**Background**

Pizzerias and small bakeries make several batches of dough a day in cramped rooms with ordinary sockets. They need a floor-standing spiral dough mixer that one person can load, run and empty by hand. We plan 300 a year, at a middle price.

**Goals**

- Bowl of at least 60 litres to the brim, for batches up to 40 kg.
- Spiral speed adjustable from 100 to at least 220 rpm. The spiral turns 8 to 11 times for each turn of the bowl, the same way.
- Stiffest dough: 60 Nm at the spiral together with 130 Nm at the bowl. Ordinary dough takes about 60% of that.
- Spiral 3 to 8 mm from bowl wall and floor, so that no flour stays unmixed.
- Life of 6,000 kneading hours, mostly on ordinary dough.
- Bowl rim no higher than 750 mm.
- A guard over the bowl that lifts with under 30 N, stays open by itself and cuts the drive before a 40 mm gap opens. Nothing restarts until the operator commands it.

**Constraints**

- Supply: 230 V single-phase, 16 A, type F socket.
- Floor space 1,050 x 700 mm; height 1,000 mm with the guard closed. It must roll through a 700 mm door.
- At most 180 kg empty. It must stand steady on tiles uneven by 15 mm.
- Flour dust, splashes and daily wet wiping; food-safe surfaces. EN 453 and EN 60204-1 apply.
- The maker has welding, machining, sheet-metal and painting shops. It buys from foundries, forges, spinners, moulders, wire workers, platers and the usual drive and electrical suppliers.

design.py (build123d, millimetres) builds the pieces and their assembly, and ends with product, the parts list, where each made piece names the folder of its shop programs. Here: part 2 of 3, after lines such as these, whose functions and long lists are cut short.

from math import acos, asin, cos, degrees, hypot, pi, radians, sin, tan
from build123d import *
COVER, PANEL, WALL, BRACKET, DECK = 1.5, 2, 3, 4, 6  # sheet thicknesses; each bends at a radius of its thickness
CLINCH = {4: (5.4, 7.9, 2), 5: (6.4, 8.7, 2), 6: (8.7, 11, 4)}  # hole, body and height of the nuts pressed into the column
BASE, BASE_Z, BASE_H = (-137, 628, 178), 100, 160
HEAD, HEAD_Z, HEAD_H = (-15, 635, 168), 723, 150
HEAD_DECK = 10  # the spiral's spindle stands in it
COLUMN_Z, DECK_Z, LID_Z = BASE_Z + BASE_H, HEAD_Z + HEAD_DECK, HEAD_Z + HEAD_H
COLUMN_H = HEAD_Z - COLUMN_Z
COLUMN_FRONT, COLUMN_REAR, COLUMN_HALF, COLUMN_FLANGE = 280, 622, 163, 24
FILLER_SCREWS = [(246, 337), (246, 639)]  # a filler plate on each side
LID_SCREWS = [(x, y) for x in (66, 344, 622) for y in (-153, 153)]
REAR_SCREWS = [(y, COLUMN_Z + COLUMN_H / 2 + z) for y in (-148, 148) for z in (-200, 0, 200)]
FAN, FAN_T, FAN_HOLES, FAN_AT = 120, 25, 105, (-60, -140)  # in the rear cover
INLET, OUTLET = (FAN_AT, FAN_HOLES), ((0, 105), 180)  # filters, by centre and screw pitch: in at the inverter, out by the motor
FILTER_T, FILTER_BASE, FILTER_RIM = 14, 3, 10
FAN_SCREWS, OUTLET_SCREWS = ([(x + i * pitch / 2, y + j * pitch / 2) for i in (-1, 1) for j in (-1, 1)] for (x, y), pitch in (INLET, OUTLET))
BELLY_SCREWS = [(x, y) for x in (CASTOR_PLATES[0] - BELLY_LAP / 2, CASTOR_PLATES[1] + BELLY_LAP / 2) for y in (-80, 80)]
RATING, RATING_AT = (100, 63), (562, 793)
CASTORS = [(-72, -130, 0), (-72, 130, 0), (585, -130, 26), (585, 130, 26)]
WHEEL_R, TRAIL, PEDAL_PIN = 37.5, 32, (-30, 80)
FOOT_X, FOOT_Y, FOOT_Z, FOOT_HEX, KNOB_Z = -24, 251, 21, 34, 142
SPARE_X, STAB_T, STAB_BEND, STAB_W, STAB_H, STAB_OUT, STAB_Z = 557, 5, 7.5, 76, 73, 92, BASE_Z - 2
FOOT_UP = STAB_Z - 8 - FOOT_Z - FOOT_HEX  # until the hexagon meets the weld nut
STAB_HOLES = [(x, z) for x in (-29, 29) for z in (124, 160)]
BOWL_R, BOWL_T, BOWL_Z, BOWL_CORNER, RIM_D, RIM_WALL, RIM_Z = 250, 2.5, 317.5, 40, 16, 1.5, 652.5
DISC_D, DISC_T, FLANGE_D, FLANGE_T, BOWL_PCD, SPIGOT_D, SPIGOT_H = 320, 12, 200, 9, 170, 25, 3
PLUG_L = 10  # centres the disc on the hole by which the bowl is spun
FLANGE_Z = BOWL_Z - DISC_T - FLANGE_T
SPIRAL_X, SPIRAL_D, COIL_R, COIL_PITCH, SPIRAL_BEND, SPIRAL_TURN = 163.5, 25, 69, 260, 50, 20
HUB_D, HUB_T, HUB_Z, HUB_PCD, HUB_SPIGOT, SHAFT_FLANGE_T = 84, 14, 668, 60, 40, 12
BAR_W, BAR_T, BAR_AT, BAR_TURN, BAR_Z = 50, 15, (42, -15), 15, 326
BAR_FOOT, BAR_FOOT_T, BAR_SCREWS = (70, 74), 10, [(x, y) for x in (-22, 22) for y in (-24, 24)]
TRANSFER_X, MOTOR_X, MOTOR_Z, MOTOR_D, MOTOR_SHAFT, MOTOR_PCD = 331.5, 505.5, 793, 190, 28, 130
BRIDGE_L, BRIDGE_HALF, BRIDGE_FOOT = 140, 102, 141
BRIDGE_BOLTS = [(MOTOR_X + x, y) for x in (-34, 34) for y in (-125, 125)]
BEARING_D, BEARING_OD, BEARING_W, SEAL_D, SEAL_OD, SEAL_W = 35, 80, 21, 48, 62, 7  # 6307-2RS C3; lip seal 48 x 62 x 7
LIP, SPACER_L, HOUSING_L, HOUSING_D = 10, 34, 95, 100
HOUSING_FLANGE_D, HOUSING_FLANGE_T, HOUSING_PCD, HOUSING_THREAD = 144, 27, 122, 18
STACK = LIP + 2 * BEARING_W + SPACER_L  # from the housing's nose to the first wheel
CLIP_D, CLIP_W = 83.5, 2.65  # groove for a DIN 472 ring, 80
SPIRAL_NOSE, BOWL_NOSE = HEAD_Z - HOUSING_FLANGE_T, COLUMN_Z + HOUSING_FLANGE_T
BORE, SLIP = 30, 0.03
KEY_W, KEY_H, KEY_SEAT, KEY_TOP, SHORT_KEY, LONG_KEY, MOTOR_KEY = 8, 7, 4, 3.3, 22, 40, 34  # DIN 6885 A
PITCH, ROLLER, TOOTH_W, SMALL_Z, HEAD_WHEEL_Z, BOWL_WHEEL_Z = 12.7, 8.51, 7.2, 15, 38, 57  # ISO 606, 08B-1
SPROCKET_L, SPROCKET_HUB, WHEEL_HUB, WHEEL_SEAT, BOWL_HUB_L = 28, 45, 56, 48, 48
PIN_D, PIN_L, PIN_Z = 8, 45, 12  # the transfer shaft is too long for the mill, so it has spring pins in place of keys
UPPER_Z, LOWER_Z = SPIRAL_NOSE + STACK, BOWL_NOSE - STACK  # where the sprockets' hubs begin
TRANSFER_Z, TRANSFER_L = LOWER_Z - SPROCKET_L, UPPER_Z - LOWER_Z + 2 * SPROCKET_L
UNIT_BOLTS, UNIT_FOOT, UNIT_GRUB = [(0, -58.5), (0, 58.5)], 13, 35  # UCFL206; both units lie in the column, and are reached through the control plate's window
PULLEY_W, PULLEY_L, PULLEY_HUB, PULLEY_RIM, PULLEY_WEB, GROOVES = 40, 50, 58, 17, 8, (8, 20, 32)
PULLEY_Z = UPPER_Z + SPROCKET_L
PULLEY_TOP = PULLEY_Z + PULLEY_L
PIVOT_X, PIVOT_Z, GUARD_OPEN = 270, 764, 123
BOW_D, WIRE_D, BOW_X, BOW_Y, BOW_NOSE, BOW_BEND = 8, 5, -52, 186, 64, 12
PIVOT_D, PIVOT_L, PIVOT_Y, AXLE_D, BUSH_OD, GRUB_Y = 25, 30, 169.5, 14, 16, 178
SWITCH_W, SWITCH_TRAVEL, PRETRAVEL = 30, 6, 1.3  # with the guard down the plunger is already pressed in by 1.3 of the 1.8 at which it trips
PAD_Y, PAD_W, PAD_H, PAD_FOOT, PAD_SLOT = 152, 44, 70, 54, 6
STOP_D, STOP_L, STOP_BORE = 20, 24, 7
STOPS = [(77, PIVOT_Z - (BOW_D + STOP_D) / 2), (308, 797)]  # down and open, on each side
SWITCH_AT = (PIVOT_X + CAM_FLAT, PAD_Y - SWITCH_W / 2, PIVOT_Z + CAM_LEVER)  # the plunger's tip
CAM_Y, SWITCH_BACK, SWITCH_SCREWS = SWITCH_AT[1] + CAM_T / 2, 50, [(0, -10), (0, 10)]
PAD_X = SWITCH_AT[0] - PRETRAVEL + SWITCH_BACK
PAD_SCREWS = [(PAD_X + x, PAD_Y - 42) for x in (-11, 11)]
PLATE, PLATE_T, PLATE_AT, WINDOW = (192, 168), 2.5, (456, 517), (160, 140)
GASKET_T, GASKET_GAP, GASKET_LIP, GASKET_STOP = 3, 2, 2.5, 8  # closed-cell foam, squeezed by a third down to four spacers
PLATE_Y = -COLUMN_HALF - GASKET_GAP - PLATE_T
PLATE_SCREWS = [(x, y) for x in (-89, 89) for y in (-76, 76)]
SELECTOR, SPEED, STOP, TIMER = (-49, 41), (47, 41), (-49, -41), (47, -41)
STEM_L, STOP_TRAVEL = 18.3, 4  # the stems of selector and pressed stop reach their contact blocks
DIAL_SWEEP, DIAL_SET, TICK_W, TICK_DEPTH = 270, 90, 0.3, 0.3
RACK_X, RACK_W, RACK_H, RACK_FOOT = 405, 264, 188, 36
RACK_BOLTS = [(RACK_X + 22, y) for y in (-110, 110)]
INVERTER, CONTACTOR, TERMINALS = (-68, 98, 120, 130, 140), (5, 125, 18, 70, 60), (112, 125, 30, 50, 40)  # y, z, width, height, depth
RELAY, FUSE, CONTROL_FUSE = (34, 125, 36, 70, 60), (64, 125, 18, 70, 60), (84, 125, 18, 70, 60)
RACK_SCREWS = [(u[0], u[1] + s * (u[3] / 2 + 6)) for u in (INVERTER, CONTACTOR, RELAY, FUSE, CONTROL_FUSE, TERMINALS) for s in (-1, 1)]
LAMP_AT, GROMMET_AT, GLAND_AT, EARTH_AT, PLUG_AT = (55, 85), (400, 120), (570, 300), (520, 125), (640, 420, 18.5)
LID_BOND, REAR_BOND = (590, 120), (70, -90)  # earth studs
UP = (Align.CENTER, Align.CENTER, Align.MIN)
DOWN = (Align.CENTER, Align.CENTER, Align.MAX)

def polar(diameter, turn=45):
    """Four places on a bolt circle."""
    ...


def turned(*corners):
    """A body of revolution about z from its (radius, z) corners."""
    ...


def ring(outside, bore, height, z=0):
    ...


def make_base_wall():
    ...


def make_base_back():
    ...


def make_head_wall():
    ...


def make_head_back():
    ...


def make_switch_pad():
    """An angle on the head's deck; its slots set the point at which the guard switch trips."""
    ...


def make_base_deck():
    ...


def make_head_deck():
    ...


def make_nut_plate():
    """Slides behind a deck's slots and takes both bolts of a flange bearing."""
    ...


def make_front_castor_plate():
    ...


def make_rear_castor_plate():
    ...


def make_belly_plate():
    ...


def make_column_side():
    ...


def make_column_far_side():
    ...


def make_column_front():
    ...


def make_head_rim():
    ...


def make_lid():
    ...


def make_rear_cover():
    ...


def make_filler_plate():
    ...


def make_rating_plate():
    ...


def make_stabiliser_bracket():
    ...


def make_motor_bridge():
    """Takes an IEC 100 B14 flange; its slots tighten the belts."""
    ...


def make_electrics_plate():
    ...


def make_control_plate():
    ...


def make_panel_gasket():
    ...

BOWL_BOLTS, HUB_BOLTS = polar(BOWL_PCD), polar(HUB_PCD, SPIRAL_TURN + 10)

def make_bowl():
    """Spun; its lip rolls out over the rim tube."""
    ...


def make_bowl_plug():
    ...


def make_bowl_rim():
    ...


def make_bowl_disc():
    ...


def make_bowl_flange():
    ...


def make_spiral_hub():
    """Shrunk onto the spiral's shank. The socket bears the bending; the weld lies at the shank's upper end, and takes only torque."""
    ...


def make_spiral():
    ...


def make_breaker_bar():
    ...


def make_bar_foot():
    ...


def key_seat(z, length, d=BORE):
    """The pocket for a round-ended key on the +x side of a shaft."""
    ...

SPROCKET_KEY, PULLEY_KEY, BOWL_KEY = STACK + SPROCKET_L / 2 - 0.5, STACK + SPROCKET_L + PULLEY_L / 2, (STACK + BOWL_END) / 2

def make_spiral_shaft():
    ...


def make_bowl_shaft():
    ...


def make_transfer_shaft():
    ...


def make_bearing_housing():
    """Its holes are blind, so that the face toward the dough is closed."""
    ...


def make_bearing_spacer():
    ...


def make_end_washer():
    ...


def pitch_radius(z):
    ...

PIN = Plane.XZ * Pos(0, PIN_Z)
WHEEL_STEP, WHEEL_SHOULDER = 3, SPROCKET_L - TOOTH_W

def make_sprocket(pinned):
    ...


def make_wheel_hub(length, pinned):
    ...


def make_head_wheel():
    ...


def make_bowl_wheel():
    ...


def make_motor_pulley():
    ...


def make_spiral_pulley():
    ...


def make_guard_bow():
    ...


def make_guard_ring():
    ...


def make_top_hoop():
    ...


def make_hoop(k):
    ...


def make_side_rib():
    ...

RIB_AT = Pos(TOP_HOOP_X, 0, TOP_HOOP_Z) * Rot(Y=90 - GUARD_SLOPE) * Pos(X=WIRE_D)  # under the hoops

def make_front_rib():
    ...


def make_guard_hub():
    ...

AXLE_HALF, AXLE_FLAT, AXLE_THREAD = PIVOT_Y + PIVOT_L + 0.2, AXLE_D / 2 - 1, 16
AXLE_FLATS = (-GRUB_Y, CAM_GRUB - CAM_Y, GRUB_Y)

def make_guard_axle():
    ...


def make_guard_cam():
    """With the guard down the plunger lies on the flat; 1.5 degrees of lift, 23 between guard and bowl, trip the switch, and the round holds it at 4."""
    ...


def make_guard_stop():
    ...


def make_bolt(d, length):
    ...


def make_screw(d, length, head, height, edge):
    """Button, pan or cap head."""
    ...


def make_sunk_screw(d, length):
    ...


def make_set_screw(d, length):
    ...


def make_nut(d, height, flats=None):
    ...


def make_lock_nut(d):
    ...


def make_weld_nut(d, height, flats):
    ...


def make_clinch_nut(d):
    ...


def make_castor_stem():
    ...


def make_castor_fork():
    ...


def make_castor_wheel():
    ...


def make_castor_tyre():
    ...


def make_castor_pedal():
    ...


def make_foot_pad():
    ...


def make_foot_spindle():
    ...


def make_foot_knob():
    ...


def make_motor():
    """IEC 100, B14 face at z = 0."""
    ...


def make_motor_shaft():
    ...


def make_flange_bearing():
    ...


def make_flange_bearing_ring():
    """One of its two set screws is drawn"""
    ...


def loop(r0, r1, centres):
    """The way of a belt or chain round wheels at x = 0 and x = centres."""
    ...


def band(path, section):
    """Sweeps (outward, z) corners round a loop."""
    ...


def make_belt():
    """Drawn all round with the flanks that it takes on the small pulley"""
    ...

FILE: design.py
def make_chain(z0, z1, centres):
    """Its link plates are drawn as two bands"""
    r0, r1 = pitch_radius(z0), pitch_radius(z1)
    path, wrap = loop(r0, r1, centres), (r0 - r1) / centres
    seats = [[Vector(r, 0).rotate(Axis.Z, 360 * k / z) for k in range(z)] for r, z in ((r0, z0), (r1, z1))]
    left, right = [p for p in seats[0] if p.X < r0 * wrap], [p + Vector(centres, 0) for p in seats[1] if p.X > r1 * wrap]
    rollers = left + right
    for side in (-1, 1):
        a, b = max((p for p in left if p.Y * side > 0), key=lambda p: p.X), min((p for p in right if p.Y * side > 0), key=lambda p: p.X)
        links = round((b - a).length / PITCH)
        rollers += [a + (b - a) * k / links for k in range(2, links - 1)]
    with BuildPart() as chain:
        add([band(path, [(-5.9, s * 3.9), (5.9, s * 3.9), (5.9, s * 7), (-5.9, s * 7)]) for s in (-1, 1)])
        with Locations(rollers):
            Cylinder(ROLLER / 2, 10)
    return chain.part


def make_circlip():
    with BuildPart() as clip:
        add(ring(CLIP_D, 71, 2.5))
        Box(CLIP_D, 16, 10, align=(Align.MIN, Align.CENTER, Align.CENTER), mode=Mode.SUBTRACT)
    return clip.part


def make_unit(_y, _z, width, height, depth):
    """An electrical unit; its rail clip or foot is drawn as two ears"""
    with BuildPart() as unit:
        Box(width, height, depth, align=UP)
        Box(min(width, 30), height + 24, 3, align=UP)
        with GridLocations(0, height + 12, 1, 2):
            Hole(2.25)
    return unit.part


def make_guard_switch():
    with BuildPart() as switch:
        with Locations((12, 0, 0)):
            Box(50, SWITCH_W, SWITCH_W, align=(Align.MIN, Align.CENTER, Align.CENTER))
        with Locations(Plane.YZ):
            Cylinder(3.05, 24 + SWITCH_TRAVEL, align=UP, mode=Mode.SUBTRACT)
        with Locations(Plane.XZ * Pos(SWITCH_BACK, 0)), Locations(SWITCH_SCREWS):
            Hole(2.25)
    return switch.part


def make_plunger():
    with BuildPart() as plunger:
        Cylinder(3, 24, align=UP)
        fillet(plunger.edges().sort_by(Axis.Z)[0], 2.9)
    return plunger.part


def make_contact_block():
    with BuildPart() as block:
        Box(30, 44, 42, align=DOWN)
        Hole(11, 16)
    return block.part


def make_selector_handle():
    with BuildPart() as handle:
        add(turned((0, -STEM_L), (6, -STEM_L), (6, 12.2), (13.5, 12.2), (13.5, 17), (0, 17)))
        with BuildSketch(Plane.XY.offset(17)):
            SlotOverall(27, 9, rotation=90)
        extrude(amount=15, taper=5)
        with Locations((0, 8, 32)):
            Box(1.2, 9, 2 * TICK_DEPTH, mode=Mode.SUBTRACT)  # index line
    return handle.part


def make_dial_unit(d, depth):
    """Potentiometer or timer behind the plate, with its M10 bush."""
    return turned((0, -PLATE_T - depth), (d / 2, -PLATE_T - depth), (d / 2, -PLATE_T), (5, -PLATE_T), (5, 6), (3.05, 6), (3.05, -8), (0, -8))


def make_dial_spindle():
    with BuildPart() as spindle:
        add(turned((0, -7.9), (3, -7.9), (3, 17), (0, 17)))
        with Locations((1.5, 0, 8)):
            Box(3, 6, 9, align=(Align.MIN, Align.CENTER, Align.MIN), mode=Mode.SUBTRACT)
    return spindle.part


def make_knob(skirt, d, height, flutes, flute_r):
    with BuildPart() as knob:
        add(turned((10.5, 1), (skirt / 2, 1), (skirt / 2, 4), (d / 2, 6), (d / 2, height - 1), (d / 2 - 1, height), (d / 2 - 2.5, height), (d / 2 - 2.5, height - 0.4), (0, height - 0.4), (0, 7), (10.5, 7)))
        with Locations((0, 0, 6)), PolarLocations(d / 2 + flute_r / 2, flutes):
            Cylinder(flute_r, height, align=UP, mode=Mode.SUBTRACT)
        with Locations((0, 0, height - 0.4)), PolarLocations(d / 2 - 6, 1, 90 + DIAL_SWEEP / 2 - DIAL_SET):
            Box(6, 1, 2 * TICK_DEPTH, mode=Mode.SUBTRACT)  # index line
        add(make_dial_spindle(), mode=Mode.SUBTRACT)
    return knob.part


def make_earth_lug(d):
    with BuildPart() as lug:
        add(ring(2 * d, d + 0.4, 1.6))
        with Locations((-d - 3.5, 0)):
            Box(9, 4, 1.6, align=UP)
        with Locations((-d - 6, 0)):
            Box(6, 4, 4, align=UP)
    return lug.part


def make_fan():
    """Frame, struts and hub; the blades are left out"""
    with BuildPart() as fan:
        Box(FAN, FAN, FAN_T, align=DOWN)
        Hole(FAN / 2 - 2)
        Cylinder(21, FAN_T, align=DOWN)
        with Locations((0, 0, -FAN_T)), PolarLocations(FAN / 3, 4):
            Box(FAN / 3, 5, 3, align=UP)
        with GridLocations(FAN_HOLES, FAN_HOLES, 2, 2):
            Hole(2.2)
    return fan.part


def make_filter(pitch):
    """A grille whose louvres shed water outward; the mat behind them is left out"""
    size = pitch + 2 * FILTER_RIM
    with BuildPart() as grille:
        Box(size, size, FILTER_T, align=UP)
        Box(size - 8, size - 8, FILTER_T - 6, align=UP, mode=Mode.SUBTRACT)
        with Locations([Pos(0, y, FILTER_T - 3) * Rot(X=30) for y in range(12 - pitch // 2, pitch // 2 - 10, 9)]):
            Box(size - 12, 6, 12, mode=Mode.SUBTRACT)
        with GridLocations(pitch, pitch, 2, 2):
            Box(14, 14, FILTER_T, align=UP)
            with Locations((0, 0, FILTER_T)):
                CounterBoreHole(2.25, 5, FILTER_T - FILTER_BASE)
    return grille.part


def make_plug():
    """Type F: pins of 4.8 at 19 centres, and two earth strips."""
    with BuildPart() as plug:
        add(turned((0, 0), (18, 0), (18, 20), (8, 45), (6, 60), (0, 60)))
        with GridLocations(0, 19, 1, 2):
            Cylinder(2.4, 19, align=DOWN)
        with PolarLocations(17, 2):
            Box(3, 4, 16, align=UP)
    return plug.part


# ---------------------------------------------------------------- places
OVER = Rot(X=180)
SPIRAL_UP, BOWL_DOWN = Pos(SPIRAL_X, 0, SPIRAL_NOSE), Pos(Z=BOWL_NOSE) * OVER
SPINDLES = (SPIRAL_UP, BOWL_DOWN)
TRANSFER_UP, TRANSFER_DOWN = Pos(TRANSFER_X, 0, UPPER_Z), Pos(TRANSFER_X, 0, LOWER_Z) * OVER
UNITS, DECKS = (Pos(TRANSFER_X, 0, HEAD_Z) * OVER, Pos(TRANSFER_X, 0, COLUMN_Z)), (HEAD_DECK, DECK)
MOTOR = Pos(MOTOR_X, 0, MOTOR_Z)
ENDS = (Pos(SPIRAL_X, 0, PULLEY_TOP), BOWL_DOWN * Pos(Z=STACK + BOWL_HUB_L), Pos(MOTOR_X, 0, PULLEY_TOP))
CASTOR_AT = [Pos(x, y) * Rot(Z=a) for x, y, a in CASTORS]
AXLE_AT = Pos(-TRAIL, 0, WHEEL_R) * Rot(X=90)
FEET = [Pos(FOOT_X, s * FOOT_Y) for s in (-1, 1)]
BAR = Pos(*BAR_AT) * Rot(Z=BAR_TURN)
CONTROLS = Pos(PLATE_AT[0], PLATE_Y, PLATE_AT[1]) * Rot(X=90)
RACK = Plane.YZ.offset(RACK_X).location * Pos(0, COLUMN_Z)
CAM = Pos(PIVOT_X, CAM_Y, PIVOT_Z) * Rot(X=90)
PAD_AT = Pos(PAD_X, PAD_Y, SWITCH_AT[2]) * Rot(X=90)
BACK = Plane.YZ.offset(COLUMN_REAR).location * Pos(0, COLUMN_Z + COLUMN_H / 2)
BONDS = (CONTROLS * Pos(Z=-PLATE_T) * OVER * Rot(Z=-90), BACK * Pos(*REAR_BOND) * OVER * Rot(Z=-90), Pos(*LID_BOND, LID_Z) * OVER)


def beside(x, y, z, sides=(-1, 1)):
    """On the near and far side, with z pointing outward."""
    return [Pos(x, s * y, z) * Rot(X=-90 * s) for s in sides]


if __name__ == "__main__":
    housing, stop, rib = make_bearing_housing(), make_guard_stop(), make_side_rib()
    fork, wheel, tyre, pedal = make_castor_fork(), make_castor_wheel(), make_castor_tyre(), make_castor_pedal()
    m6, m8, m10, m14 = make_bolt(6, 12), make_bolt(8, 16), make_bolt(10, 20), make_bolt(14, 35)
    pan, button = make_screw(4, 8, 8, 3.1, 1.7), make_screw(5, 8, 9.5, 2.75, 2.3)
    assembly = Compound(children=[
        Pos(Z=BASE_Z) * make_base_wall(),  # Base wall-1
        Pos(Z=BASE_Z) * make_base_back(),  # Base back-1
        Pos(Z=COLUMN_Z - DECK) * make_base_deck(),  # Base deck-1
        Pos(Z=BASE_Z) * make_front_castor_plate(),  # Front castor plate-1
        Pos(Z=BASE_Z) * make_rear_castor_plate(),  # Rear castor plate-1
        Pos(Z=COLUMN_Z) * make_column_side(),  # Column side-1
        Pos(Z=COLUMN_Z) * make_column_far_side(),  # Column far side-1
        Plane.YZ.offset(COLUMN_FRONT) * Pos(0, COLUMN_Z) * make_column_front(),  # Column front-1
        Pos(Z=HEAD_Z) * make_head_wall(),  # Head wall-1
        Pos(Z=HEAD_Z) * make_head_back(),  # Head back-1
        Pos(Z=HEAD_Z) * make_head_deck(),  # Head deck-1
        Pos(Z=LID_Z - DECK) * make_head_rim(),  # Head rim-1
        Plane((PAD_X + PAD_W / 2, PAD_Y, DECK_Z), (0, -1, 0), (-1, 0, 0)) * make_switch_pad(),  # Switch pad-1
        *[Pos(*p, DECK_Z + BRACKET) * ring(10, 5.3, 1) for p in PAD_SCREWS],  # Pad washer
        *[Pos(*p, DECK_Z + BRACKET + 1) * make_screw(5, 12, 8.5, 5, 0.5) for p in PAD_SCREWS],  # Pad screw
        Pos(Z=LID_Z) * make_lid(),  # Lid-1
        Pos(Z=BASE_Z - COVER) * make_belly_plate(),  # Belly plate-1
        BACK * make_rear_cover(),  # Rear cover-1
        *[Pos(*p, LID_Z + COVER) * button for p in LID_SCREWS],  # Cover screw
        *[Pos(*p, BASE_Z - COVER) * OVER * button for p in BELLY_SCREWS],  # Cover screw
        *[Plane.YZ.offset(COLUMN_REAR + COVER) * Pos(*p) * button for p in REAR_SCREWS],  # Cover screw
        *[Plane.XZ.offset(y) * make_filler_plate() for y in (COLUMN_HALF, -COLUMN_HALF - PANEL)],  # Filler plate

        *[at * make_screw(6, 10, 10.5, 3.3, 2.7) for x, z in FILLER_SCREWS for at in beside(x, COLUMN_HALF + PANEL, z)],  # Filler screw
        *[at * OVER * make_clinch_nut(6) for x, z in FILLER_SCREWS for at in beside(x, COLUMN_HALF - WALL, z)],  # Clinch nut M6
        *[Plane.YZ.offset(COLUMN_REAR - WALL) * Pos(*p) * OVER * make_clinch_nut(5) for p in REAR_SCREWS],  # Clinch nut M5
        *[CONTROLS * Pos(*p, -PLATE_T - GASKET_GAP - WALL) * OVER * make_clinch_nut(4) for p in PLATE_SCREWS],  # Clinch nut M4
        Plane.XZ.offset(HEAD[2]) * Pos(*RATING_AT) * make_rating_plate(),  # Rating plate-1
        *[at * make_castor_stem() for at in CASTOR_AT],  # Castor stem
        *[at * fork for at in CASTOR_AT],  # Castor fork
        *[at * AXLE_AT * wheel for at in CASTOR_AT],  # Castor wheel
        *[at * AXLE_AT * tyre for at in CASTOR_AT],  # Castor tyre
        *[at * pedal for at in CASTOR_AT[:2]],  # Castor pedal
        *[at * Pos(Z=BASE_Z + DECK) * make_weld_nut(12, 10, 19) for at in CASTOR_AT],  # Castor nut

        *[Plane((FOOT_X - s * STAB_W / 2, s * BASE[2], STAB_Z), (0, s, 0), (s, 0, 0)) * make_stabiliser_bracket() for s in (-1, 1)],  # Stabiliser bracket
        *[at * make_bolt(6, 16) for x, z in STAB_HOLES for at in beside(FOOT_X + x, BASE[2] + STAB_T, z)],  # Bracket bolt
        *[at * OVER * make_lock_nut(6) for x, z in STAB_HOLES for at in beside(FOOT_X + x, BASE[2] - WALL, z)],  # Bracket nut
        *[at * Pos(Z=STAB_Z) * OVER * make_weld_nut(10, 8, 17) for at in FEET],  # Weld nut
        *[at * Pos(Z=FOOT_Z) * make_foot_pad() for at in FEET],  # Foot pad
        *[at * Pos(Z=FOOT_Z) * make_foot_spindle() for at in FEET],  # Foot spindle
        *[at * Pos(Z=FOOT_Z + KNOB_Z - 5) * make_nut(10, 5) for at in FEET],  # Knob lock nut
        *[at * Pos(Z=FOOT_Z + KNOB_Z) * make_foot_knob() for at in FEET],  # Foot knob
        *[at * housing for at in SPINDLES],  # Bearing housing
        *[at * ring(SEAL_OD, SEAL_D, SEAL_W) for at in SPINDLES],  # Shaft seal
        *[at * ring(BEARING_OD, 50.1, BEARING_W - 0.6, 0.3).fuse(ring(BEARING_OD, 68, BEARING_W)).clean() for s in SPINDLES for at in (s * Pos(Z=LIP), s * Pos(Z=STACK - BEARING_W))],  # Bearing outer ring
        *[at * ring(50, BEARING_D, BEARING_W) for s in SPINDLES for at in (s * Pos(Z=LIP), s * Pos(Z=STACK - BEARING_W))],  # Bearing inner ring
        *[at * Pos(Z=LIP + BEARING_W) * make_bearing_spacer() for at in SPINDLES],  # Bearing spacer
        *[at * Pos(Z=STACK) * make_circlip() for at in SPINDLES],  # Circlip
        SPIRAL_UP * make_spiral_shaft(),  # Spiral shaft-1
        BOWL_DOWN * make_bowl_shaft(),  # Bowl shaft-1
        *[SPIRAL_UP * Pos(*p, HOUSING_FLANGE_T + HEAD_DECK) * make_screw(10, 25, 16, 10, 1) for p in polar(HOUSING_PCD)],  # Spindle screw
        *[BOWL_DOWN * Pos(*p, HOUSING_FLANGE_T + DECK) * make_screw(10, 20, 16, 10, 1) for p in polar(HOUSING_PCD)],  # Housing screw
        Pos(Z=FLANGE_Z) * make_bowl_flange(),  # Bowl flange-1
        Pos(Z=BOWL_Z - DISC_T) * make_bowl_disc(),  # Bowl disc-1
        Pos(Z=BOWL_Z) * make_bowl(),  # Bowl-1
        Pos(Z=BOWL_Z + BOWL_T - PLUG_L) * make_bowl_plug(),  # Bowl plug-1
        Pos(Z=RIM_Z) * make_bowl_rim(),  # Bowl rim-1
        *[Pos(*p, FLANGE_Z) * OVER * m10 for p in BOWL_BOLTS],  # Bowl bolt
        Pos(SPIRAL_X, 0, HUB_Z) * make_spiral_hub(),  # Spiral hub-1
        Pos(SPIRAL_X, 0, HUB_Z) * Rot(Z=SPIRAL_TURN) * make_spiral(),  # Spiral-1
        *[Pos(SPIRAL_X + x, y, HUB_Z + 0.04) * OVER * make_sunk_screw(8, 25) for x, y in HUB_BOLTS],  # Spiral bolt
        BAR * Pos(0, BAR_T / 2, BAR_Z) * Rot(X=90) * make_breaker_bar(),  # Breaker bar-1
        BAR * Pos(Z=HEAD_Z - BAR_FOOT_T) * make_bar_foot(),  # Bar foot-1
        *[BAR * Pos(*p, DECK_Z) * make_bolt(8, 20) for p in BAR_SCREWS],  # Bolt M8x20
        *[at * make_flange_bearing() for at in UNITS],  # Flange bearing
        *[at * make_flange_bearing_ring() for at in UNITS],  # Flange bearing ring
        *[at * Pos(*p, UNIT_FOOT) * m14 for at in UNITS for p in UNIT_BOLTS],  # Bolt M14x35
        *[at * Pos(Z=-t) * OVER * make_nut_plate() for at, t in zip(UNITS, DECKS)],  # Nut plate
        Pos(TRANSFER_X, 0, TRANSFER_Z) * make_transfer_shaft(),  # Transfer shaft-1
        *[at * Pos(BORE / 2 + 8, 0, UNIT_GRUB) * Rot(Y=90) * make_set_screw(6, 8) for at in UNITS],  # Set screw M6x8
        *[at * PIN * ring(PIN_D + 0.04, 5, PIN_L, -PIN_L / 2) for at in (TRANSFER_UP, TRANSFER_DOWN)],  # Spring pin
        SPIRAL_UP * key_seat(SPROCKET_KEY, SHORT_KEY),  # Short key-1
        *[at * key_seat(0, LONG_KEY) for at in (SPIRAL_UP * Pos(Z=PULLEY_KEY), MOTOR * Pos((MOTOR_SHAFT - BORE) / 2, 0, MOTOR_KEY), BOWL_DOWN * Pos(Z=BOWL_KEY))],  # Long key
        SPIRAL_UP * Pos(Z=STACK) * make_sprocket(pinned=False),  # Spiral sprocket-1
        TRANSFER_DOWN * make_sprocket(pinned=True),  # Transfer sprocket-1
        TRANSFER_UP * make_wheel_hub(SPROCKET_L, pinned=True),  # Head wheel hub-1
        BOWL_DOWN * Pos(Z=STACK) * make_wheel_hub(BOWL_HUB_L, pinned=False),  # Bowl wheel hub-1
        TRANSFER_UP * Pos(Z=WHEEL_SHOULDER) * make_head_wheel(),  # Head wheel-1
        BOWL_DOWN * Pos(Z=STACK + WHEEL_SHOULDER) * make_bowl_wheel(),  # Bowl wheel-1
        Pos(SPIRAL_X, 0, PULLEY_Z - TOOTH_W / 2) * make_chain(SMALL_Z, HEAD_WHEEL_Z, TRANSFER_X - SPIRAL_X),  # Head chain-1
        Pos(Z=TRANSFER_Z + TOOTH_W / 2) * make_chain(BOWL_WHEEL_Z, SMALL_Z, TRANSFER_X),  # Bowl chain-1
        Plane((MOTOR_X - BRIDGE_L / 2, 0, DECK_Z), (0, 1, 0), (1, 0, 0)) * make_motor_bridge(),  # Motor bridge-1
        *[Pos(*p, DECK_Z + BRACKET) * ring(16, 8.4, 1.6) for p in BRIDGE_BOLTS],  # Washer M8
        *[Pos(*p, DECK_Z + BRACKET + 1.6) * m8 for p in BRIDGE_BOLTS],  # Bolt M8x16
        MOTOR * make_motor(),  # Motor-1
        MOTOR * make_motor_shaft(),  # Motor shaft-1
        *[MOTOR * Pos(*p, BRACKET) * m8 for p in polar(MOTOR_PCD)],  # Bolt M8x16
        MOTOR * make_motor_pulley(),  # Motor pulley-1
        Pos(SPIRAL_X, 0, PULLEY_Z) * make_spiral_pulley(),  # Spiral pulley-1
        *[Pos(SPIRAL_X, 0, PULLEY_TOP - z) * make_belt() for z in GROOVES],  # Belt
        *[at * make_end_washer() for at in ENDS],  # End washer
        *[at * Pos(Z=BRACKET) * make_bolt(10, 25) for at in ENDS],  # End bolt
        make_guard_bow(),  # Guard bow-1
        make_guard_ring(),  # Guard ring-1
        make_top_hoop(),  # Top hoop-1
        make_hoop(0),  # Hoop A-1
        make_hoop(1),  # Hoop B-1
        make_hoop(2),  # Hoop C-1
        make_hoop(3),  # Hoop D-1
        make_hoop(4),  # Hoop E-1
        RIB_AT * make_front_rib(),  # Front rib-1
        *[Pos(BOW_X + BOW_NOSE / 2, s * (BOW_Y - BOW_NOSE / 2)) * Rot(Z=-45 * s) * rib for s in (-1, 1)],  # Side rib
        *[at * make_guard_hub() for at in beside(PIVOT_X, PIVOT_Y, PIVOT_Z)],  # Guard hub
        *[at * turned((7.05, -7), (8.03, -7), (8.03, 0), (11, 0), (11, 1), (7.05, 1)) for at in beside(PIVOT_X, HEAD[2], PIVOT_Z)],  # Guard bush
        Pos(PIVOT_X, 0, PIVOT_Z) * Rot(X=90) * make_guard_axle(),  # Guard axle-1
        CAM * make_guard_cam(),  # Guard cam-1
        *[Pos(PIVOT_X + AXLE_FLAT + 6, -y, PIVOT_Z) * Rot(Y=90) * make_set_screw(5, 6) for y in AXLE_FLATS],  # Set screw M5x6
        *[at * ring(16, 8.4, 1.6) for at in beside(PIVOT_X, AXLE_HALF, PIVOT_Z)],  # Pivot washer
        *[at * make_screw(8, 16, 14, 4.4, 3.6) for at in beside(PIVOT_X, AXLE_HALF + 1.6, PIVOT_Z)],  # Pivot screw
        *[at * stop for x, z in STOPS for at in beside(x, HEAD[2], z)],  # Guard stop
        *[at * make_screw(6, 30, 10, 6, 0.5) for x, z in STOPS for at in beside(x, HEAD[2] + STOP_L - STOP_BORE, z)],  # Stop screw
        *[at * OVER * make_lock_nut(6) for x, z in STOPS for at in beside(x, HEAD[2] - WALL, z)],  # Stop nut
        Pos(*SWITCH_AT) * Pos(X=-PRETRAVEL) * make_guard_switch(),  # Guard switch-1
        Pos(*SWITCH_AT) * Rot(Y=90) * make_plunger(),  # Switch plunger-1
        *[PAD_AT * Pos(*p, SWITCH_W) * make_screw(4, 35, 7, 4, 0.4) for p in SWITCH_SCREWS],  # Switch screw
        CONTROLS * Pos(Z=-PLATE_T - GASKET_GAP) * make_panel_gasket(),  # Panel gasket-1
        *[CONTROLS * Pos(*p, -PLATE_T - GASKET_GAP) * ring(GASKET_STOP, 4.3, GASKET_GAP) for p in PLATE_SCREWS],  # Plate spacer
        CONTROLS * Pos(Z=-PLATE_T) * make_control_plate(),  # Control plate-1
        *[CONTROLS * Pos(*p) * make_screw(4, 10, 8, 3.1, 1.7) for p in PLATE_SCREWS],  # Plate screw
        CONTROLS * Pos(*SELECTOR) * turned((6.05, -16), (11, -16), (11, 0), (15, 0), (15, 10), (14, 12), (6.05, 12)),  # Selector bezel-1
        CONTROLS * Pos(*SELECTOR) * make_selector_handle(),  # Selector handle-1
        CONTROLS * Pos(*SELECTOR, -PLATE_T) * make_contact_block(),  # Selector switch-1
        CONTROLS * Pos(*STOP) * ring(40, 22.3, 1),  # Stop collar-1
        CONTROLS * Pos(*STOP) * turned((6.05, -16), (11, -16), (11, 1), (15, 1), (14, 16), (6.05, 16)),  # Stop bezel-1
        CONTROLS * Pos(*STOP) * turned((0, STOP_TRAVEL - STEM_L), (6, STOP_TRAVEL - STEM_L), (6, 20), (13, 20), (14, 27), (20, 29), (20, 36), (17, 39), (11, 40), (10, 39.5), (0, 40)),  # Stop button-1
        CONTROLS * Pos(*STOP, -PLATE_T) * make_contact_block(),  # Stop switch-1
        CONTROLS * Pos(*SPEED) * make_dial_unit(24, 16),  # Potentiometer-1
        CONTROLS * Pos(*SPEED) * make_dial_spindle(),  # Potentiometer spindle-1
        CONTROLS * Pos(*SPEED) * make_knob(38, 29, 24, 8, 3),  # Speed knob-1
        CONTROLS * Pos(*TIMER) * make_dial_unit(52, 30),  # Timer switch-1
        CONTROLS * Pos(*TIMER) * make_dial_spindle(),  # Timer spindle-1
        CONTROLS * Pos(*TIMER) * make_knob(42, 40, 22, 24, 1),  # Timer knob-1
        *[CONTROLS * Pos(*p) * make_nut(10, 5) for p in (SPEED, TIMER)],  # Dial nut
        Pos(RACK_X, RACK_W / 2, COLUMN_Z) * Rot(X=90) * make_electrics_plate(),  # Electrics plate-1
        *[Pos(*p, COLUMN_Z + BRACKET) * m6 for p in RACK_BOLTS],  # Bolt M6x12
        RACK * Pos(*INVERTER[:2]) * make_unit(*INVERTER),  # Inverter-1
        RACK * Pos(*CONTACTOR[:2]) * make_unit(*CONTACTOR),  # Contactor-1
        RACK * Pos(*RELAY[:2]) * make_unit(*RELAY),  # Run relay-1
        RACK * Pos(*FUSE[:2]) * make_unit(*FUSE),  # Fuse-1
        RACK * Pos(*CONTROL_FUSE[:2]) * make_unit(*CONTROL_FUSE),  # Control fuse-1
        RACK * Pos(*TERMINALS[:2]) * make_unit(*TERMINALS),  # Terminal block-1
        *[RACK * Pos(*p, 3) * pan for p in RACK_SCREWS],  # Pan screw
        Pos(*EARTH_AT, COLUMN_Z) * make_earth_lug(6),  # Earth lug-1
        Pos(*EARTH_AT, COLUMN_Z + 1.6) * m6,  # Earth stud-1
        *[at * turned((0, 0), (2.75, 0), (2.75, 0.8), (2, 0.8), (2, 10), (0, 10)) for at in BONDS],  # Bond stud
        *[at * Pos(Z=0.8) * make_earth_lug(4) for at in BONDS],  # Bond lug
        *[at * Pos(Z=2.4) * make_lock_nut(4) for at in BONDS],  # Bond nut
        BACK * Pos(*FAN_AT) * make_fan(),  # Fan-1
        BACK * Pos(*INLET[0], COVER) * make_filter(INLET[1]),  # Inlet filter-1
        BACK * Pos(*OUTLET[0], COVER) * make_filter(OUTLET[1]),  # Outlet filter-1
        *[BACK * Pos(*p, COVER + FILTER_BASE) * make_screw(4, 40, 8, 3.1, 1.7) for p in FAN_SCREWS],  # Fan screw
        *[BACK * Pos(*p, COVER + FILTER_BASE) * make_screw(4, 12, 8, 3.1, 1.7) for p in OUTLET_SCREWS],  # Filter screw
        *[BACK * Pos(*p, -FAN_T) * OVER * make_lock_nut(4) for p in FAN_SCREWS],  # Fan nut
        *[BACK * Pos(*p) * OVER * make_lock_nut(4) for p in OUTLET_SCREWS],  # Filter nut
        Pos(*LAMP_AT, HEAD_Z) * turned((0, -8), (14, -8), (18, -4), (18, 0), (10, 0), (10, 24), (0, 24)),  # Lamp-1
        Pos(*LAMP_AT, DECK_Z) * make_nut(20, 10),  # Lamp nut-1

        Pos(*GROMMET_AT, HEAD_Z) * turned((7, -2), (11.5, -2), (11.5, 0), (10.25, 0), (10.25, HEAD_DECK), (11.5, HEAD_DECK), (11.5, HEAD_DECK + 2), (7, HEAD_DECK + 2)),  # Grommet-1
        beside(GLAND_AT[0], COLUMN_HALF, GLAND_AT[1])[1] * turned((5, -8), (8, -8), (8, 0), (10.5, 0), (10.5, 20), (7.6, 25), (5, 25)),  # Cable gland-1
        beside(GLAND_AT[0], COLUMN_HALF - WALL - 5, GLAND_AT[1])[1] * make_nut(16, 5, 22),  # Gland nut-1
        Pos(*PLUG_AT) * Rot(Y=-90) * make_plug(),  # Plug-1
    ])

    def copies(name, first, last=None):
        """Names of copies: 1 to first, or first to last."""
        return [f"{name}-{k}" for k in (range(first, last + 1) if last else range(1, first + 1))]

    def made(material, finish, *names):
        return {n: {"folder": n.lower().replace(" ", "_"), "material": material, "finish": finish} for n in names}

    def bought(name, finish, material, *pieces, **more):
        return {n: {"bought": name, "finish": finish, "material": material, **more} for n in pieces}

    def thread(male, d, pitch, start, end):
        return {"male": male, "d": d, "pitch": pitch, "from": start, "to": end}

    def along_z(male, d, pitch, z0, z1):
        return [thread(male, d, pitch, [0, 0, z0], [0, 0, z1])]

    def put(names, way=(0, 0, 1), travel=60):
        return {"put": [names] if isinstance(names, str) else names, "from": way, "travel": travel}

    def moved(names, *path):
        return {"put": [names] if isinstance(names, str) else names, "path": path}

    def hinge(name, at, axis, on="frame", **more):
        return {"name": name, "type": "hinge", "on": on, "moves": name, "at": at, "axis": axis, **more}

    def pairs(kind, first, *others):
        return [[first, other, kind] for other in others]

    def cable(d, colour, *points):
        ways = [(Vector(b) - Vector(a)).normalized() for a, b in zip(points, points[1:])]
        ways = [ways[0], *[(a + b).normalized() for a, b in zip(ways, ways[1:])], ways[-1]]
        return {"d": d, "finish": f"{colour} plastic", "through": [["frame", p, w] for p, w in zip(points, ways)]}

    TOP, BELOW, NEAR, FAR, FRONT, REAR = (0, 0, 1), (0, 0, -1), (0, -1, 0), (0, 1, 0), (-1, 0, 0), (1, 0, 0)
    SIDES, INVERTER_TOP = (NEAR, FAR), COLUMN_Z + INVERTER[1] + INVERTER[3] / 2
    PAINT, STEEL, INOX = "#e4e9ea paint", "mild steel S235", "stainless steel 304"
    HOOPS = [f"Hoop {c}-1" for c in "ABCDE"]
    GUARD = ["Guard bow-1", "Guard ring-1", "Top hoop-1", *HOOPS, "Front rib-1", *copies("Side rib", 2), *copies("Guard hub", 2)]
    CASTOR = "swivel castor 75 mm, 100 kg, M12 stem, the front pair with brake"
    STANDARD = {
        "Cover screw": "ISO7380 M5x8", "Filler screw": "ISO7380 M6x10", "Pivot screw": "ISO7380 M8x16", "Pan screw": "ISO7045 M4x8", "Plate screw": "ISO7045 M4x10", "Fan screw": "ISO7045 M4x40", "Filter screw": "ISO7045 M4x12",
        "Stop screw": "ISO4762 M6x30", "Switch screw": "ISO4762 M4x35", "Pad screw": "ISO4762 M5x12", "Housing screw": "ISO4762 M10x20", "Spindle screw": "ISO4762 M10x25", "Set screw M6x8": "ISO4026 M6x8", "Set screw M5x6": "ISO4026 M5x6",
        "Bolt M6x12": "ISO4017 M6x12", "Earth stud": "ISO4017 M6x12", "Bracket bolt": "ISO4017 M6x16", "Bolt M8x16": "ISO4017 M8x16", "Bolt M8x20": "ISO4017 M8x20", "Spiral bolt": "ISO10642 M8x25",
        "End bolt": "ISO4017 M10x25", "Bowl bolt": "ISO4017 M10x20", "Bolt M14x35": "ISO4017 M14x35",
        "Fan nut": "ISO10511 M4", "Filter nut": "ISO10511 M4", "Bond nut": "ISO10511 M4", "Bracket nut": "ISO7040 M6", "Stop nut": "ISO7040 M6",
        "Knob lock nut": "ISO4035 M10", "Dial nut": "ISO4035 M10x0.75", "Lamp nut": "ISO4035 M20x1.5", **{f"Clinch nut M{d}": f"CLINCH M{d}" for d in CLINCH},
        "Washer M8": "ISO7089 M8", "Pivot washer": "ISO7089 M8", "Pad washer": "ISO7089 M5",
    }
    STAINLESS = ("Cover screw", "Filler screw", "Plate screw", "Fan screw", "Filter screw", "Pivot screw", "Pivot washer", "Stop screw", "Spiral bolt", "Bowl bolt", "Bolt M8x20", "Set screw M5x6")
    PRESSED = [[*copies("Clinch nut M6", 4)[k::2], *copies("Clinch nut M5", 3 * k + 1, 3 * k + 3), *copies("Clinch nut M4", 4 - 4 * k)] for k in (0, 1)]

    def control(at):
        return (CONTROLS * Pos(*at)).position

    def terminal(unit, y, z, out=0):
        """A place on the face of an electrical unit."""
        return (RACK_X + unit[4] + out, unit[0] + y, COLUMN_Z + unit[1] + z)

    def behind(at, depth, z=0, out=0):
        """A terminal on the back of a control."""
        return (PLATE_AT[0] + at[0], PLATE_Y + PLATE_T + depth + out, PLATE_AT[1] + at[1] + z)

    def link(colour, a, b, *between):
        return cable(3, colour, a, Vector(a) + (25, 0, 0), *between, Vector(b) + (25, 0, 0), b)

    def lead(colour, end, at, depth, z):
        """From a unit's terminal, under the motor, to a control."""
        return cable(2, colour, end, Vector(end) + (20, 0, 0), (490, end[1], 445), (430, -60, 455), (420, -105, 464), behind(at, depth, z, 15), behind(at, depth, z))

    def signal(end, y):
        """From the run relay to a control terminal of the inverter."""
        return cable(2, "violet", end, Vector(end) + (25, 0, 0), (550, 10, end[2]), terminal(INVERTER, y, 55, 20), terminal(INVERTER, y, 55))

    def bond(k, z, *between):
        """An earth lead from the terminal block to a cover's own stud, long enough to lay the cover aside."""
        return cable(2.5, "green", terminal(TERMINALS, 10, z), terminal(TERMINALS, 10, z, 20), *between, *[(BONDS[k] * Pos(x, 0, h)).position for x, h in ((-28, 8), (-12, 2.8))])

    def riser(dx, dy):
        """Up through the grommet into the head."""
        return [(GROMMET_AT[0] + dx, GROMMET_AT[1] + dy, HEAD_Z + z) for z in (-50, 0, 22)]

    def bonded(k, way):
        return [put(f"Bond {n}-{k}", way) for n in ("stud", "lug", "nut")]

    def cartridge(k, shaft, inward):
        """Built on the bench: the shaft goes through the seal and stands on its flange; a sleeve presses each bearing home by both rings."""
        back = [-v for v in inward]
        first, second = ([f"Bearing outer ring-{n}", f"Bearing inner ring-{n}"] for n in (2 * k - 1, 2 * k))
        return [put(f"Bearing housing-{k}"), put(f"Shaft seal-{k}", back), put(shaft, back, 200), *[put(n, inward, 170) for n in (first, f"Bearing spacer-{k}", second, f"Circlip-{k}")]]

    product = {
        "name": "Spiral dough mixer, 60 litres",
        "yearly": 300,
        "pieces": {
            **made(STEEL, PAINT, "Base wall", "Base back", "Base deck", "Front castor plate", "Rear castor plate", "Column side", "Column far side", "Column front", "Head wall", "Head back", "Head deck", "Head rim",
                   "Lid", "Belly plate", "Rear cover", "Filler plate"),
            **made("structural steel S355", PAINT, "Stabiliser bracket"),
            **made(STEEL, "zinc steel", "Motor bridge", "Electrics plate", "End washer", "Switch pad", "Nut plate"),
            **made("free-cutting steel 11SMnPb30", "zinc steel", "Guard cam"),
            **made(STEEL, "blackened steel", "Head wheel hub", "Bowl wheel hub", "Head wheel", "Bowl wheel", "Bearing spacer"),
            **made("steel C45", "blackened steel", "Transfer shaft", "Spiral sprocket", "Transfer sprocket", "Motor pulley"),
            **made("cast iron", PAINT, "Bearing housing"),
            **made("cast iron", "blackened steel", "Spiral pulley"),
            **made(INOX, "stainless steel", "Bowl", "Bowl rim", "Bowl plug", "Bowl disc", "Bowl flange", "Bowl shaft", "Spiral", "Spiral hub", "Spiral shaft", "Breaker bar", "Bar foot", "Control plate", "Guard axle",
                   *dict.fromkeys(n.rpartition("-")[0] for n in GUARD)),
            **made("aluminium 5052-H32", "aluminium", "Rating plate"),
            **made("acetal (POM)", "black plastic", "Guard stop"),
            **made("foam", "black rubber", "Panel gasket"),
            **{n: {"bought": b, **({"material": INOX, "finish": "stainless steel"} if n in STAINLESS else {})} for n, b in STANDARD.items()},
            **bought(CASTOR, "zinc steel", "steel", "Castor stem", threads=along_z(True, 12, 1.75, BASE_Z, BASE_Z + 22)),
            **bought(CASTOR, "zinc steel", "steel", "Castor fork", "Castor pedal"),
            **bought(CASTOR, "#7088c8 plastic", "PP", "Castor wheel"),
            **bought(CASTOR, "black rubber", "rubber", "Castor tyre"),
            **bought("weld nut DIN 929 M10", PAINT, "steel", "Weld nut", threads=along_z(False, 10, 1.5, -1.2, 8)),
            **bought("weld nut DIN 929 M12", PAINT, "steel", "Castor nut", threads=along_z(False, 12, 1.75, -1.2, 10)),
            **bought("levelling foot 58 mm, M10 x 125", "black plastic", "PA6", "Foot pad"),
            **bought("levelling foot 58 mm, M10 x 125", "stainless steel", INOX, "Foot spindle", threads=along_z(True, 10, 1.5, FOOT_HEX, KNOB_Z + 16)),
            **bought("three-lobe knob 50 mm with M10 brass bush", "black plastic", "PA6-GF30", "Foot knob", threads=along_z(False, 10, 1.5, 0, 18)),
            **bought("ball bearing 6307-2RS C3, 35 x 80 x 21", "steel", "bearing steel 100Cr6", "Bearing outer ring", "Bearing inner ring"),
            **bought("shaft seal DIN 3760 48 x 62 x 7", "black rubber", "rubber NBR", "Shaft seal"),
            **bought("circlip DIN 472 80 x 2.5", "blackened steel", "spring steel", "Circlip", flexible=True),
            **bought("flange bearing unit UCFL206", "dark green paint", "cast iron", "Flange bearing"),
            **bought("flange bearing unit UCFL206", "steel", "bearing steel 100Cr6", "Flange bearing ring", threads=[thread(False, 6, 1, [15, 0, UNIT_GRUB], [22.2, 0, UNIT_GRUB])]),
            **bought("parallel key DIN 6885 A 8 x 7 x 22", "steel", "steel C45", "Short key"),
            **bought("parallel key DIN 6885 A 8 x 7 x 40", "steel", "steel C45", "Long key"),
            **bought("spring pin ISO 8752 8 x 45", "blackened steel", "spring steel", "Spring pin"),
            **bought("roller chain 08B-1, 54 links", "blackened steel", "steel", "Head chain", grams=480),
            **bought("roller chain 08B-1, 90 links", "blackened steel", "steel", "Bowl chain", grams=800),
            **bought("V-belt XPZ 1287", "black rubber", "rubber CR", "Belt"),
            **bought("induction motor 2.6 kW 230 V three-phase 1430 rpm, IEC 100 B14, with fan and thermal cut-out", "dark grey paint", "aluminium", "Motor", grams=19000, threads=[thread(False, 8, 1.25, [*p, 0], [*p, -16]) for p in polar(MOTOR_PCD)]),
            **bought("induction motor 2.6 kW 230 V three-phase 1430 rpm, IEC 100 B14, with fan and thermal cut-out", "steel", "steel C45", "Motor shaft", threads=along_z(False, 10, 1.5, 60, 38)),
            **bought("flanged polymer plain bearing 14 x 16 x 8", "white plastic", "acetal (POM)", "Guard bush"),
            **bought("limit switch 250 V 6 A, sprung plunger, positive-opening slow-action NC contact, trips at 1.8 of 6 mm", "black plastic", "PA6-GF30 V0", "Guard switch", "Switch plunger"),
            **bought("selector 22 mm, three positions with detents", "chrome", "zinc", "Selector bezel", threads=along_z(True, 22, 1, 0, -16)),
            **bought("selector 22 mm, three positions with detents", "black plastic", "PA6", "Selector handle"),
            **bought("switch block 250 V 6 A, 2 NO and 1 contact closed at the middle, with M22 collar", "dark grey plastic", "PA6-GF30 V0", "Selector switch", threads=along_z(False, 22, 1, 0, -16)),
            **bought("backing ring 40 mm for a 22 mm emergency stop", "yellow plastic", "PC", "Stop collar"),
            **bought("emergency stop 22 mm, latching mushroom with return spring", "black plastic", "PA6", "Stop bezel", threads=along_z(True, 22, 1, 1, -16)),
            **bought("emergency stop 22 mm, latching mushroom with return spring", "#e8302c plastic", "PA6", "Stop button"),
            **bought("switch block 1 NC 250 V 6 A with M22 collar", "dark grey plastic", "PA6-GF30 V0", "Stop switch", threads=along_z(False, 22, 1, 0, -16)),
            **bought("potentiometer 10 kOhm, ten detents, 6 mm D shaft", "steel", "steel", "Potentiometer", threads=along_z(True, 10, 0.75, -PLATE_T, 6)),
            **bought("potentiometer 10 kOhm, ten detents, 6 mm D shaft", "steel", "steel", "Potentiometer spindle"),
            **bought("clockwork timer switch 60 min 250 V 16 A, 6 mm D shaft", "black plastic", "PA6-GF30 V0", "Timer switch", threads=along_z(True, 10, 0.75, -PLATE_T, 6)),
            **bought("clockwork timer switch 60 min 250 V 16 A, 6 mm D shaft", "steel", "steel", "Timer spindle"),
            **bought("fluted control knob 29 mm for a 6 mm D shaft", "black plastic", "ABS", "Speed knob"),
            **bought("ribbed control knob 40 mm for a 6 mm D shaft", "black plastic", "ABS", "Timer knob"),
            **bought("frequency inverter 230 V single-phase 2.6 kW, 14 A with PFC, filter, fan, motor overload trip, torque limit, DC braking, safe stop input (SS1) and 24 V output", "dark grey plastic", "PC-ABS V0", "Inverter", grams=1800),
            **bought("contactor 2-pole 25 A, coil 230 V", "grey plastic", "PA6-GF30 V0", "Contactor", grams=150),
            **bought("contactor relay 3 NO 250 V 6 A, force-guided, coil 230 V", "grey plastic", "PA6-GF30 V0", "Run relay", grams=230),
            **bought("fuse holder with fuse 10 x 38, 16 A 250 V", "white plastic", "PA6-GF30 V0", "Fuse", grams=70),
            **bought("fuse holder with fuse 10 x 38, 2 A 250 V", "white plastic", "PA6-GF30 V0", "Control fuse", grams=70),
            **bought("axial fan 120 x 120 x 25, 24 V 2.4 W", "black plastic", "PBT-GF30 V0", "Fan", grams=150),
            **bought("louvred filter 125 x 125 with washable G3 mat, IP54, for a 120 fan", "light grey plastic", "ABS V0", "Inlet filter"),
            **bought("louvred exit filter 200 x 200 with washable G3 mat, IP54", "light grey plastic", "ABS V0", "Outlet filter"),
            **bought("terminal block L, N, PE, 250 V 24 A", "grey plastic", "PA6-GF30 V0", "Terminal block", grams=60),
            **bought("ring terminal M6 with toothed washer, earth", "brass", "brass", "Earth lug"),
            **bought("ring terminal M4 with toothed washer, earth", "brass", "brass", "Bond lug"),
            **bought("weld stud ISO 13918 PT M4 x 10", "stainless steel", INOX, "Bond stud", threads=along_z(True, 4, 0.7, 0.8, 10)),
            **bought("spacer 4.3 x 8 x 2", "stainless steel", INOX, "Plate spacer"),
            **bought("sealed plastic lamp, LED 230 V 2 W IP67, M20", "clear", "PC", "Lamp", threads=along_z(True, 20, 1.5, 0, 24)),
            **bought("grommet 14 x 20 for 10 mm plate", "black rubber", "rubber", "Grommet"),
            "Cable gland": {"bought": "GLAND M16"},
            **bought("lock nut M16 x 1.5", "grey plastic", "PA6", "Gland nut", threads=along_z(False, 16, 1.5, 0, 5)),
            **bought("mains plug type F, 16 A 250 V, earthed, on 3 x 1.5 mm2 rubber cord", "black plastic", "PVC", "Plug"),
        },
        "bodies": {
            "frame": ["Base deck-1"],
            "motor": ["Motor shaft-1", "Motor pulley-1", "Long key-2", "End washer-3", "End bolt-3"],
            "spiral": ["Spiral shaft-1", "Spiral hub-1", "Spiral-1", *copies("Spiral bolt", 4), *copies("Bearing inner ring", 2), "Bearing spacer-1", "Short key-1", "Long key-1", "Spiral sprocket-1", "Spiral pulley-1", "End washer-1", "End bolt-1"],
            "transfer": ["Transfer shaft-1", *copies("Flange bearing ring", 2), "Transfer sprocket-1", "Head wheel hub-1", "Head wheel-1", *copies("Set screw M6x8", 2), *copies("Spring pin", 2)],
            "bowl": ["Bowl shaft-1", "Bowl flange-1", "Bowl disc-1", "Bowl-1", "Bowl rim-1", "Bowl plug-1", *copies("Bowl bolt", 4), *copies("Bearing inner ring", 3, 4), "Bearing spacer-2", "Long key-3", "Bowl wheel hub-1", "Bowl wheel-1", "End washer-2", "End bolt-2"],
            "guard": [*GUARD, "Guard axle-1", "Guard cam-1", *copies("Set screw M5x6", 3), *copies("Pivot washer", 2), *copies("Pivot screw", 2)],
            "plunger": ["Switch plunger-1"], "selector": ["Selector handle-1"], "stop": ["Stop button-1"],
            "speed": ["Potentiometer spindle-1", "Speed knob-1"], "timer": ["Timer spindle-1", "Timer knob-1"],
            **{f"foot {k}": [f"{n}-{k}" for n in ("Foot spindle", "Foot pad", "Foot knob", "Knob lock nut")] for k in (1, 2)},
            **{f"swivel {k}": [f"Castor fork-{k}"] for k in range(1, 5)},
            **{f"wheel {k}": [f"Castor wheel-{k}", f"Castor tyre-{k}"] for k in range(1, 5)},
            **{f"brake {k}": [f"Castor pedal-{k}"] for k in (1, 2)},
        },
        "joins": [  # the frame is MIG welded, the stainless pieces TIG welded
            *pairs("weld", "Base wall-1", "Base back-1", "Base deck-1", "Front castor plate-1", "Rear castor plate-1"),
            *pairs("weld", "Base back-1", "Base deck-1", "Rear castor plate-1"),
            *[p for n in ("Base deck-1", "Head deck-1") for p in pairs("weld", n, "Column side-1", "Column far side-1", "Column front-1")],
            *pairs("weld", "Column front-1", "Column side-1", "Column far side-1"),
            *pairs("weld", "Head wall-1", "Head back-1", "Head deck-1", "Head rim-1"),
            *pairs("weld", "Head back-1", "Head deck-1", "Head rim-1"),
            *[[f"Bond stud-{k}", n, "weld"] for k, n in enumerate(("Control plate-1", "Rear cover-1", "Lid-1"), 1)],
            *pairs("press", "Column side-1", *PRESSED[0]), *pairs("press", "Column far side-1", *PRESSED[1]),
            *[[f"Weld nut-{k}", f"Stabiliser bracket-{k}", "weld"] for k in (1, 2)],
            *pairs("weld", "Front castor plate-1", *copies("Castor nut", 2)), *pairs("weld", "Rear castor plate-1", *copies("Castor nut", 3, 4)),
            *pairs("weld", "Bowl-1", "Bowl rim-1", "Bowl plug-1", "Bowl disc-1"),
            ["Bowl flange-1", "Bowl shaft-1", "weld"],  # all round on both sides: the countersink above, and the fillet on the shaft's land below
            ["Breaker bar-1", "Bar foot-1", "weld"],
            ["Spiral-1", "Spiral hub-1", "press"], ["Spiral-1", "Spiral hub-1", "weld"],  # welded only from above, inside the hub's spigot
            ["Head wheel-1", "Head wheel hub-1", "weld"], ["Bowl wheel-1", "Bowl wheel hub-1", "weld"],
            *pairs("weld", "Guard bow-1", "Guard ring-1", "Top hoop-1", "Front rib-1", *copies("Side rib", 2), *copies("Guard hub", 2)),
            *[p for n in ("Guard ring-1", "Front rib-1", *copies("Side rib", 2)) for p in pairs("weld", n, *HOOPS)],
            *pairs("weld", "Guard ring-1", "Front rib-1", *copies("Side rib", 2)), ["Top hoop-1", "Front rib-1", "weld"],
            # seals, spring pins and push-on knobs are drawn at their fitted size
            *pairs("press", "Spiral shaft-1", *copies("Bearing inner ring", 2)), *pairs("press", "Bowl shaft-1", *copies("Bearing inner ring", 3, 4)),
            *[p for k in (1, 2) for p in pairs("press", f"Bearing housing-{k}", f"Shaft seal-{k}", *copies("Bearing outer ring", 2 * k - 1, 2 * k))],
            *pairs("press", "Spring pin-1", "Transfer shaft-1", "Head wheel hub-1"), *pairs("press", "Spring pin-2", "Transfer shaft-1", "Transfer sprocket-1"),
            ["Guard bush-1", "Head wall-1", "press"], ["Guard bush-2", "Head back-1", "press"],
            ["Speed knob-1", "Potentiometer spindle-1", "press"], ["Timer knob-1", "Timer spindle-1", "press"],
            ["Rating plate-1", "Head wall-1", "glue"],
            # these are screwed, with thread-locking adhesive, and can be undone
            *pairs("glue", "Spiral shaft-1", "End bolt-1", *copies("Spiral bolt", 4)), ["Bowl shaft-1", "End bolt-2", "glue"], ["Motor shaft-1", "End bolt-3", "glue"],
            *pairs("glue", "Bowl disc-1", *copies("Bowl bolt", 4)), *pairs("glue", "Bar foot-1", *copies("Bolt M8x20", 4)), *pairs("glue", "Motor-1", *copies("Bolt M8x16", 5, 8)),
            *pairs("glue", "Bearing housing-1", *copies("Spindle screw", 4)), *pairs("glue", "Bearing housing-2", *copies("Housing screw", 4)),
            *[[f"Set screw M5x6-{k}", n, "glue"] for k, n in enumerate(("Guard hub-2", "Guard cam-1", "Guard hub-1"), 1)], *pairs("glue", "Guard axle-1", *copies("Pivot screw", 2)),
            *[[f"Set screw M6x8-{k}", f"Flange bearing ring-{k}", "glue"] for k in (1, 2)], *[[f"Castor stem-{k}", f"Castor nut-{k}", "glue"] for k in range(1, 5)],
        ],
        "joints": [  # motor bridge and flange bearings slide in their slots only to tension belts and chains, and count as frame
            *[hinge(n, (x, 0, 0), TOP) for n, x in (("motor", MOTOR_X), ("spiral", SPIRAL_X), ("transfer", TRANSFER_X), ("bowl", 0))],
            hinge("guard", (PIVOT_X, 0, PIVOT_Z), FAR, range=[0, GUARD_OPEN], holds_by="hand"),
            {"name": "plunger", "type": "slide", "on": "frame", "moves": "plunger", "at": SWITCH_AT, "axis": REAR, "range": [-PRETRAVEL, SWITCH_TRAVEL - PRETRAVEL]},
            hinge("selector", control(SELECTOR), FAR, range=[-45, 45], holds_by=["Selector handle-1", "Selector bezel-1"]),
            hinge("speed", control(SPEED), FAR, range=[-DIAL_SET, DIAL_SWEEP - DIAL_SET], holds_by=["Potentiometer spindle-1", "Potentiometer-1"]),
            hinge("timer", control(TIMER), FAR, range=[-DIAL_SET, DIAL_SWEEP - DIAL_SET], holds_by=["Timer spindle-1", "Timer switch-1"]),  # its clockwork turns it back
            {"name": "stop", "type": "slide", "on": "frame", "moves": "stop", "at": control(STOP), "axis": FAR, "range": [0, STOP_TRAVEL], "holds_by": ["Stop button-1", "Stop bezel-1"]},  # a twist frees it
            # the feet's range ends at the floor; screwed on, they jack the machine up by as much as 34, until the lock nut meets the bracket
            *[{"name": f"foot {k}", "type": "screw", "on": "frame", "moves": f"foot {k}", "at": at.position, "axis": TOP, "pitch": 1.5, "range": [-FOOT_Z * 240, FOOT_UP * 240]} for k, at in enumerate(FEET, 1)],
            *[hinge(f"swivel {k}", at.position, TOP) for k, at in enumerate(CASTOR_AT, 1)],
            *[hinge(f"wheel {k}", (at * AXLE_AT).position, Plane(at).y_dir, f"swivel {k}") for k, at in enumerate(CASTOR_AT, 1)],
            *[hinge(f"brake {k}", (at * Pos(PEDAL_PIN[0], 0, PEDAL_PIN[1])).position, NEAR, f"swivel {k}", range=[0, 10], holds_by=[f"Castor pedal-{k}", f"Castor fork-{k}"]) for k, at in enumerate(CASTOR_AT[:2], 1)],
        ],
        "stops": [
            {"joint": "guard", "at": 0, "between": ["Guard bow-1", "Guard stop-1"]},
            {"joint": "guard", "at": GUARD_OPEN, "between": ["Guard bow-1", "Guard stop-3"]},
            *[{"joint": f"foot {k}", "at": FOOT_UP * 240, "between": [f"Foot spindle-{k}", f"Weld nut-{k}"]} for k in (1, 2)],
        ],
        "couples": [
            {"follows": "spiral", "drive": "motor", "between": ["Spiral pulley-1", "Motor pulley-1"], "belt": "Belt-1"},  # all three belts drive
            {"follows": "transfer", "drive": "spiral", "between": ["Head wheel-1", "Spiral sprocket-1"], "belt": "Head chain-1"},
            {"follows": "bowl", "drive": "transfer", "between": ["Bowl wheel-1", "Transfer sprocket-1"], "belt": "Bowl chain-1"},
        ],
